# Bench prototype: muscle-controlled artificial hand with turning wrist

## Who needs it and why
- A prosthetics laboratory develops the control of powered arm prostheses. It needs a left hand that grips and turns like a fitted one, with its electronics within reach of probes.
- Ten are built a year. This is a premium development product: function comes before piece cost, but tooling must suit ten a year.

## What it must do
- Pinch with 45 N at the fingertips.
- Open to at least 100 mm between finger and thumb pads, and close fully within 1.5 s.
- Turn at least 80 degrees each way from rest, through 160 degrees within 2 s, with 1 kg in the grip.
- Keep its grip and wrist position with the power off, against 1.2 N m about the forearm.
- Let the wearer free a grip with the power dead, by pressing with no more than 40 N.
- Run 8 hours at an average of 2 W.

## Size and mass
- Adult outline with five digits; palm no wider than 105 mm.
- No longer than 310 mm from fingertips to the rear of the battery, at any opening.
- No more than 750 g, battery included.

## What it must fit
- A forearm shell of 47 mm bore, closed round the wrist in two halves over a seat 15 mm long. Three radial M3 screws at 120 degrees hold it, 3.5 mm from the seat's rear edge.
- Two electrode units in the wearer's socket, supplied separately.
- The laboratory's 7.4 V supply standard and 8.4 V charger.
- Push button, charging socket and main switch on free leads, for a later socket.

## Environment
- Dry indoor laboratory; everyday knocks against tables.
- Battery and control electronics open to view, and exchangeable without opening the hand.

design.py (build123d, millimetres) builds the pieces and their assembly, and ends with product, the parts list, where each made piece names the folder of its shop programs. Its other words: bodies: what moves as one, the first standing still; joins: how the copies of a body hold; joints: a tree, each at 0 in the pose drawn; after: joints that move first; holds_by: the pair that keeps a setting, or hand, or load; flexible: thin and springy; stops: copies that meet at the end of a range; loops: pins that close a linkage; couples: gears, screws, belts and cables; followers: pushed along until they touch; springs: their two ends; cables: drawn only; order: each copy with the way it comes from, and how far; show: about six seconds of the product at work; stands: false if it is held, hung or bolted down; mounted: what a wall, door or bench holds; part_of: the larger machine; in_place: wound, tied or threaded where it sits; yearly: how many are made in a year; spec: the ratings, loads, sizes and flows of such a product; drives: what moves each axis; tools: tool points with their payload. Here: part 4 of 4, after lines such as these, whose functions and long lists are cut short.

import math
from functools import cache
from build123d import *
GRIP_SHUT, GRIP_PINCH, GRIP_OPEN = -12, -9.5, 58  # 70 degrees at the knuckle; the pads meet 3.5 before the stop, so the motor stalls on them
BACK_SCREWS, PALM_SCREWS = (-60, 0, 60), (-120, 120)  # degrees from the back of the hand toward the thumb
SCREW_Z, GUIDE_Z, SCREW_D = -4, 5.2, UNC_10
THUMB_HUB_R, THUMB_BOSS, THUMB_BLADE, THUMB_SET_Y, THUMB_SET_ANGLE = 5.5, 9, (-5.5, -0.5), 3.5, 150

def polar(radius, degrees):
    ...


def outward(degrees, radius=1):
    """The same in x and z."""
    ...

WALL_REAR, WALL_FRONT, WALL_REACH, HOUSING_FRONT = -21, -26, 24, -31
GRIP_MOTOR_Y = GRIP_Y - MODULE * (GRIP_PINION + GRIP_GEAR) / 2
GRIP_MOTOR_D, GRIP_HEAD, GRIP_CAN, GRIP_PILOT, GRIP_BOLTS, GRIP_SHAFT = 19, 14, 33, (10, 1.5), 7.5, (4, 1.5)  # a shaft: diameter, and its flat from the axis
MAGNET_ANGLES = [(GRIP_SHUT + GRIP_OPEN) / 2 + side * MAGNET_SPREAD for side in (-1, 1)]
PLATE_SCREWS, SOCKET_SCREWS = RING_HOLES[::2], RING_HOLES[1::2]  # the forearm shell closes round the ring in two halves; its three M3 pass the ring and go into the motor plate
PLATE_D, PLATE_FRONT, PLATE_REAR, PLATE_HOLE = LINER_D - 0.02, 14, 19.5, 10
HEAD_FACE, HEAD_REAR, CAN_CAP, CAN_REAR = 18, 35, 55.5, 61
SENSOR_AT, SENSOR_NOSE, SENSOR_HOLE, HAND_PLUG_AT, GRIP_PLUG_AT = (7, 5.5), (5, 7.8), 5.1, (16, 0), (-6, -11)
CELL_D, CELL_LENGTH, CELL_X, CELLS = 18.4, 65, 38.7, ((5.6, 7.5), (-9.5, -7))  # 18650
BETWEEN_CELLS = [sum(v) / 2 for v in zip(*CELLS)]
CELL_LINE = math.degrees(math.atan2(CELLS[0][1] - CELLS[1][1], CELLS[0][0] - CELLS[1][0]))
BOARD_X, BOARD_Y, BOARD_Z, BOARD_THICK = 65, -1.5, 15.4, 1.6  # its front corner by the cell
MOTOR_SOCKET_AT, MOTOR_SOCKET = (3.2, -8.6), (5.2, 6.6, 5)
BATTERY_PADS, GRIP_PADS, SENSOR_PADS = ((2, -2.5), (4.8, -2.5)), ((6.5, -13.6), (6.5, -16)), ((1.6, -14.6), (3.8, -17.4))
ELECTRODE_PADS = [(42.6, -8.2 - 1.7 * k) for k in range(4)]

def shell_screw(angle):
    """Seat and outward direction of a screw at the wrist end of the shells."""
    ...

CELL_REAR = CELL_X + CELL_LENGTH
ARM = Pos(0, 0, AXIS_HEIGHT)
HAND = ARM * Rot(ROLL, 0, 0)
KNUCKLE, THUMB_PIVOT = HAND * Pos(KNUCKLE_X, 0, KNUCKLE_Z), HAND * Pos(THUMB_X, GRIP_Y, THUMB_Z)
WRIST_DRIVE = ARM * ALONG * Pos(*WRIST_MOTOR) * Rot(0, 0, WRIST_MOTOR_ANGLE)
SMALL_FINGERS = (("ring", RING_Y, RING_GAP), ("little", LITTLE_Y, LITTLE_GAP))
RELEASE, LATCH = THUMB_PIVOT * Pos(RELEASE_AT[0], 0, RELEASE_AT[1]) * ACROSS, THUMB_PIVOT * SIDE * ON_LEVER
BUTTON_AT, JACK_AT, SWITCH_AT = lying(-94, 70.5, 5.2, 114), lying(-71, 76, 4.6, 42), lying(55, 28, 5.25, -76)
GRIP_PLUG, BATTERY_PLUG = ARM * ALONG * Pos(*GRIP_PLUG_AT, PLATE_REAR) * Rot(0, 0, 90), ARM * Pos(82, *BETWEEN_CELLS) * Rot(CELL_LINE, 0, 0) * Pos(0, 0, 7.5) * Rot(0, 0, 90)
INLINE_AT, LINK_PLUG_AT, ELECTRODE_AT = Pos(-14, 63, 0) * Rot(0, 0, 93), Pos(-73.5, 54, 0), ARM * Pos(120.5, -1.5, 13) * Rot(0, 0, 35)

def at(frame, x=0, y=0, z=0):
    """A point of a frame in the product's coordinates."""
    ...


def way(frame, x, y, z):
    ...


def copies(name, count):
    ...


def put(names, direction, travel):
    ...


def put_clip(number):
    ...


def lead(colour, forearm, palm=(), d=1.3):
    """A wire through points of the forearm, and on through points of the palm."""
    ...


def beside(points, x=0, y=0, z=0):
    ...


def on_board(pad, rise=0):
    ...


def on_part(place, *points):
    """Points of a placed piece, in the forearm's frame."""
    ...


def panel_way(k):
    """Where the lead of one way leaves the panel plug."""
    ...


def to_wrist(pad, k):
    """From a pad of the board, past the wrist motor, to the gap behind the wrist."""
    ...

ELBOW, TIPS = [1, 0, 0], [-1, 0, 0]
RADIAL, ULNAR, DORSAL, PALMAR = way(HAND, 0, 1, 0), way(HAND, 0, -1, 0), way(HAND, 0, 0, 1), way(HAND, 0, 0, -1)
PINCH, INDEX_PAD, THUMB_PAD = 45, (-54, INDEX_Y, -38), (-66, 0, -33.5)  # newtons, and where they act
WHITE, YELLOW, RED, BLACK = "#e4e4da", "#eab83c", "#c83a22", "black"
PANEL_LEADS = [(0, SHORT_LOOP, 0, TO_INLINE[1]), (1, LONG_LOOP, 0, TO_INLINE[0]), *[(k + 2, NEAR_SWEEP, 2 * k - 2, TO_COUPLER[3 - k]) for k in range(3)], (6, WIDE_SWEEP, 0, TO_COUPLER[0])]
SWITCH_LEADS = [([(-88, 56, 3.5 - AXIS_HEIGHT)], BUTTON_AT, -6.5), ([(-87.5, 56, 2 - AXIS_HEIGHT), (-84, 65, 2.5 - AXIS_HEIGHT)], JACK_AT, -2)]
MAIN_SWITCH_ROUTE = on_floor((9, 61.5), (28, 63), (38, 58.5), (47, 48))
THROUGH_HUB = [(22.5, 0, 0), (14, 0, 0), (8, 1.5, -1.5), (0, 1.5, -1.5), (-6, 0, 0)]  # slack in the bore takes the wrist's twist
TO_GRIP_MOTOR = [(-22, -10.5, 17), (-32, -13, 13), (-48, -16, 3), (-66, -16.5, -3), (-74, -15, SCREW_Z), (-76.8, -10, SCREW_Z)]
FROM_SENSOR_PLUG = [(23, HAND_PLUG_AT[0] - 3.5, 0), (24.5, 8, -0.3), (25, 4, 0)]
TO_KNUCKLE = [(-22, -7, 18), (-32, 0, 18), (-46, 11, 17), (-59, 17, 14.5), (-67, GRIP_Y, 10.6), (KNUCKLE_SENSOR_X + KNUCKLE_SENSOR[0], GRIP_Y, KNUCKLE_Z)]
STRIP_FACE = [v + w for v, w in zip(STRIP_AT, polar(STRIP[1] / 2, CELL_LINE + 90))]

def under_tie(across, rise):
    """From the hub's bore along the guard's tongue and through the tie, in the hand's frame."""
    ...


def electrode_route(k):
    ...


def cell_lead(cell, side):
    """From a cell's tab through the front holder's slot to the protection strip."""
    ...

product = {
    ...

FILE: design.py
    # Supply: two cells in series give 7.4 V and 8 A through the protection strip, the battery plug, the board's fuse of 6.3 A and a MOSFET that the main switch turns on; that switch cuts both drives, which work in turn.
    # Motor rail, 7.4 V: a MOSFET bridge with two gate drivers, held to 5 A by its shunt, feeds the grip motor (1.8 A lasting) on two white wires with a plug behind the hub; a resettable fuse before it ends a stall within seconds;
    # a bridge chip limited to 0.9 A feeds the wrist motor on the red and yellow pair.
    # Logic rail, 3.3 V and 30 mA from a regulator: controller, both encoders (three cores each, to an analogue input), two electrode units (yellow harness; an open lead reads as rest), mode button.
    # The charging jack, 8.4 V and 0.3 A, reaches the cells through a diode, and turns the MOSFET off through another.
    # Lead screw and wrap spring hold with no current. The controller is taught its zeros at the stops, and hums the grip motor when the cells run low; with no power, the latch in the back of the thumb frees a grip.
    "cables": [
        *[lead(WHITE, [*panel_way(k), *beside(route, shift, -shift / 2), *ending]) for k, route, shift, ending in PANEL_LEADS],
        *[lead(WHITE, [*on_part(LINK_PLUG_AT, (-8.5, y - 2, 3), (-12, y - 1.5, 2.5)), *beside(route, y), *on_part(place, (y, 0, z - 3), (y, 0, z))]) for route, place, z in SWITCH_LEADS for y in (-0.7, 0.7)],
        *[lead(YELLOW, [*on_part(INLINE_AT, (1.25 * k, -5, 2.2), (k, -9, 1.8)), *beside(MAIN_SWITCH_ROUTE, -0.5 * k, -0.5 * k), *on_part(SWITCH_AT, (-1.2 * k, 0, -10), (-2.6 * k, 0, -6))]) for k in (-1, 1)],
        *[lead(YELLOW, [on_board(pad), on_board((pad[0] + 1.2, pad[1] - 0.5), 2.4), *electrode_route(k)], d=1) for k, pad in enumerate(ELECTRODE_PADS)],
        *[lead(colour, [*on_part(WRIST_DRIVE, (0, -2.55 * k, CAN_REAR + 1)), (62.4, -10.1 + 1.3 * k, 16), (63.4, -10.1 + k, 18.3), on_board((0.6, MOTOR_SOCKET_AT[1] + k), 2.25)], d=0.8) for colour, k in ((RED, -1), (YELLOW, 1))],
        *[lead(WHITE, [*to_wrist(pad, k + 1), (28, -20 - k, -3 - 2 * k), *on_part(GRIP_PLUG, (x, 10, 3), (x, 5, 2.25))]) for k, (pad, x) in enumerate(zip(GRIP_PADS, (1.5, -1.5)))],
        *[
            lead(WHITE, [*on_part(GRIP_PLUG, (1.5 * k, -5, 2.25), (1.5 * k + 1, -8.5 + k, 4)), (26.5 - 0.7 * k, 1.5 - k, -3.5), *beside(THROUGH_HUB[:2], y=-0.7 * k, z=-1)],
                 [*beside(THROUGH_HUB[2:], y=-0.7 * k, z=-1), *under_tie(0.7 * k, 0.7), *beside(TO_GRIP_MOTOR, z=0.7 * k), (WALL_FRONT - GRIP_HEAD - GRIP_CAN - 1.5, GRIP_MOTOR_Y - 0.6, SCREW_Z + 2.55 * k)])
            for k in (-1, 1)
        ],
        lead(WHITE, [*to_wrist(SENSOR_PADS[0], 0), (29, -14, 3.5), (28.5, -5, 4), (28.5, 2, 5.2), (27.2, 5.8, 5.5), (PLATE_REAR + 5, *SENSOR_AT)]),
        lead(WHITE, [*to_wrist(SENSOR_PADS[1], 3), (29.5, -14.5, 2), (29.5, -2, -1), (30, 9, -1), (29.3, 14.5, -1), (PLATE_REAR + 6.5, HAND_PLUG_AT[0], -1)]),
        *[lead(colour, [*beside(FROM_SENSOR_PLUG, z=k), *beside(THROUGH_HUB[:2], y=k, z=0.4)], [*beside(THROUGH_HUB[2:], y=k, z=0.4), *under_tie(-k, 1.8), *beside(TO_KNUCKLE, z=k)], d=0.7) for colour, k in ((RED, -0.72), (WHITE, 0), (BLACK, 0.72))],
        *[lead(colour, cell_lead(cell, k)) for colour, cell, k in zip((RED, BLACK), CELLS, (1, -1))],
        lead(WHITE, [(CELL_REAR, *BETWEEN_CELLS), (96, *BETWEEN_CELLS), (89, 1, -3.2), (84, *STRIP_FACE)], d=1),
        *[lead(colour, [(x, *STRIP_FACE), (x, *BETWEEN_CELLS), *on_part(BATTERY_PLUG, (k, -9.5 - k / 2, 1.5), (k, -5, 2.25))]) for colour, x, k in ((RED, 91.5, -1.5), (BLACK, 93.5, 1.5))],
        *[lead(colour, [*on_part(BATTERY_PLUG, (k, 5, 2.25), (k, 8, 2.25)), (x + 0.5, y - 0.5, 11), (x, y, BOARD_Z)]) for colour, k, (x, y, _) in zip((RED, BLACK), (-1.5, 1.5), map(on_board, BATTERY_PADS[::-1]))],
    ],
    "order": [
        {"group": "thumb crank", "steps": [{"put": ["Thumb crank-1"]}, put("Release pin-1", ULNAR, 8), put("Thumb link-1", RADIAL, 5), put("Crank pin-2", RADIAL, 14), put_clip(2)]},
        {"group": "screw drive", "steps": [
            {"put": ["Slider-1"]}, put("Lead screw-1", ELBOW, 34), *[put(copy, TIPS, 8) for copy in ("Slip washer-1", "Stop buffer-1", "Stop washer-1", "Stop nut-1")], put("Thrust bearing seat-2, Thrust bearing washer-2", ELBOW, 26),
            put("Finger link-1", ULNAR, 5), put("@thumb crank", RADIAL, 30),
        ]},
        {"group": "thumb", "steps": [
            {"put": ["Thumb lever-1"]}, {"put": ["Thumb cover-1"], "in_place": "poured"},
            put("Release spring-1", way(LATCH, 0, 1, 0), 12), put("Release latch-1", way(LATCH, 0, 1, 0), 18), put("Crank pin-3", RADIAL, 14), put_clip(3), put("Rest pin-1", RADIAL, 10),
        ]},
        {"group": "index finger", "steps": [{"put": ["Index finger core-1"]}, {"put": ["Index finger cover-1"], "in_place": "poured"}]},
        {"group": "middle finger", "steps": [{"put": ["Middle finger core-1"]}, {"put": ["Middle finger cover-1"], "in_place": "poured"}]},
        {"group": "yoke", "steps": [{"put": ["Finger yoke-1"]}, *[put(copy, way(HAND, *outward(angle)), 5) for copy, angle in zip(copies("Knuckle encoder magnet", 2), MAGNET_ANGLES)]]},

        # A short slave pin keeps each cam on centre against its spring, and others the yoke and the fingers on the block, until the knuckle shaft pushes them out.
        *[{"group": f"{name} finger", "steps": [
            {"put": [f"{name.title()} finger-1"]}, put(f"Finger spring-{k}", ELBOW, 26), put(f"Detent ball-{k}", ELBOW, 14), {"put": [f"Finger cam-{k}"], "path": [[3.5 * v for v in ULNAR], [14, 0, 0]]},
        ]} for k, (name, *_) in enumerate(SMALL_FINGERS, 1)],
        {"group": "knuckle block", "steps": [{"put": ["Knuckle block-1"]}, put("Knuckle encoder-1", ELBOW, 8)]},
        {"group": "flange", "steps": [{"put": ["Palm flange-1"]}, put("Stop pin-1, Hub dowel-1", ELBOW, 12)]},
        {"group": "hand", "steps": [
            {"put": ["Chassis-1"]},
            put("Pivot bush-1, Pivot bush-3", ULNAR, 6), put("Pivot bush-2, Pivot bush-4", RADIAL, 6), put("Screw bush-1", ELBOW, 10),
            put("@screw drive", TIPS, 85), put("Guide rod-1", TIPS, 72), put("Set screw-1", DORSAL, 10),
            put("Grip gearhead-1, Grip motor-1, Grip motor shaft-1", TIPS, 80), put(copies("Grip motor screw", 2), ELBOW, 15), put("Grip pinion-1", ELBOW, 12),
            put("Thrust bearing seat-1, Thrust bearing washer-1", ELBOW, 16), put("Screw gear-1", ELBOW, 12), put("Screw locknut-1", ELBOW, 8),
            {"put": ["@thumb"], "path": [[2.5 * v for v in way(LATCH, -1, 0, 0)], [30 * v for v in way(LATCH, 0, 1, 0)]]}, put("Thumb shaft-1", RADIAL, 28), put("Set screw-2", way(HAND, *outward(THUMB_SET_ANGLE)), 10),
            put("@knuckle block", TIPS, 30), put(copies("Block screw", 2), DORSAL, 10),
            put("@yoke", TIPS, 25), put("@ring finger", TIPS, 20), put("@little finger", TIPS, 20),
            put("Knuckle shaft-1", RADIAL, 85), put("Set screw-3", TIPS, 25), put("Knuckle nut-1", RADIAL, 10), put("Crank pin-1", ULNAR, 14), put_clip(1),
            put("@index finger", TIPS, 12), put("@middle finger", TIPS, 12), put("Finger screw-1", DORSAL, 15), put("Middle finger screw-1", PALMAR, 15),
            put(copies("Chassis post", 3), ELBOW, 15), put("Gear guard-1", ELBOW, 16), {"put": ["Cable tie-1"], "in_place": "tied"}, put("@flange", ELBOW, 10), put(copies("Post screw", 3), ELBOW, 32),
        ]},
        {"group": "hub", "steps": [{"put": ["Wrist hub-1"]}, put("Wrist encoder magnet-1", ELBOW, 12)]},
        {"group": "battery", "steps": [
            {"put": copies("Cell", 2)}, put("Cell insulator-1", TIPS, 5), put("Cell insulator-2", ELBOW, 5), put("Cell bridge-1", ELBOW, 5), put(copies("Cell tab", 2), TIPS, 5), put(copies("Tab tape", 2), TIPS, 5), put("Cell cushion-1", ELBOW, 5),
            put("Protection strip-1", way(ARM, 0, *polar(1, CELL_LINE - 90)), 8),
        ]},
        {"group": "front holder", "steps": [{"put": ["Front holder-1"]}, put("Holder nut-1", [0, 0, 1], 10), put("Support rod-1", TIPS, 10)]},
        {"group": "board", "steps": [{"put": ["Control board-1"]}, put("Panel socket-1, Panel plug-1, Wrist motor plug-1", [0, 0, 1], 5)]},
        {"group": "forearm", "steps": [
            {"put": ["Motor plate-1"]}, put("Cable bush-1", ELBOW, 8),
            put("Wrist gearhead-1, Wrist motor-1, Wrist motor shaft-1", ELBOW, 12), put(copies("Wrist motor screw", 2), TIPS, 10), put("Wrist pinion-1", TIPS, 6),
            put("Pinion bracket-1", TIPS, 8), put(copies("Bracket screw", 2), ELBOW, 14), put("Wrist encoder-1, Sensor plug-1, Grip motor plug-1", ELBOW, 14), put("@front holder", ELBOW, 48), put(copies("Tie rod", 2), ELBOW, 50), put(copies("Rod screw", 3), TIPS, 15),
            put("@battery", ELBOW, 70), put("Rear holder-1", ELBOW, 15), put("Rod screw-4, Rod screw-5", ELBOW, 15),
            put("Board insert-1", [0, 0, 1], 12), put("Battery plug-1", [0, -1, 1], 20), put("@board", [0, 0, 1], 12), put("Board screw-1", [0, 0, 1], 12),
        ]},
        {"put": ["Wrist ring-1"]},
        put("Wrist bearing outer ring-1, Wrist bearing inner ring-1", ELBOW, 25), put("Wrist liner-1", ELBOW, 18), put("@hub", ELBOW, 32),
        put("@hand", TIPS, 12), put(copies("Hub screw", 4), ELBOW, 30), put("Internal gear-1", ELBOW, 16), put("Wrap spring-1", ELBOW, 15),  # the spring is pushed in from its gauge ring
        put("@forearm", ELBOW, 14),  # the hand's two plugs pass through hub and motor plate
        *[put(copy, way(ARM, 0, *polar(1, angle)), 8) for copy, angle in zip(copies("Plate screw", 3), PLATE_SCREWS)],
        put("Back shell-1", DORSAL, 35), {"put": ["Palm shell-1"], "path": [[18 * v for v in PALMAR], [12, 0, 0], [30 * v for v in PALMAR]]},
        *[put(copy, way(HAND, *shell_screw(angle)[1]), 15) for copy, angle in zip(copies("Shell screw", 5), BACK_SCREWS + PALM_SCREWS)],
        put(copies("Boss screw", 2), PALMAR, 45),
        # The panel parts and plugs are soldered or crimped to their leads, and hang on them until a socket is fitted
        put("Mode button-1, Button neck-1, Button cap-1, Button nut-1", [0, 1, 0], 10), put("Charging jack-1, Main switch-1, Inline plug-1, Panel coupler-1", [0, 1, 0], 10), *[put(copy, TIPS, 8) for copy in copies("Lead sleeve", 2)], put("Jack sleeve-1", way(JACK_AT, 0, 0, -1), 4), put("Electrode plug-1", ELBOW, 10),
    ],
    "show": [
        {"move": {"wrist": 70}, "seconds": 1},
        {"move": {"knuckle": 45}, "seconds": 1},
        {"move": {"knuckle": GRIP_PINCH}, "seconds": 1},
        {"move": {"wrist": 10}, "seconds": 1},
        {"move": {"wrist": 70, "knuckle": 30}, "seconds": 1},
        {"move": {"wrist": 0, "knuckle": 0}, "seconds": 1},
    ],
    "spec": {
        "grams": 560, "volts": 7.4, "watts": 2, "run_hours": 8,
        "loads": [
            {"on": "Index finger cover-1", "newtons": PINCH, "way": DORSAL, "at": at(KNUCKLE, *INDEX_PAD)},
            {"on": "Thumb cover-1", "newtons": PINCH, "way": PALMAR, "at": at(THUMB_PIVOT, *THUMB_PAD)},
            {"joint": "wrist", "newton_metres": 1.2},
        ],
    },
}
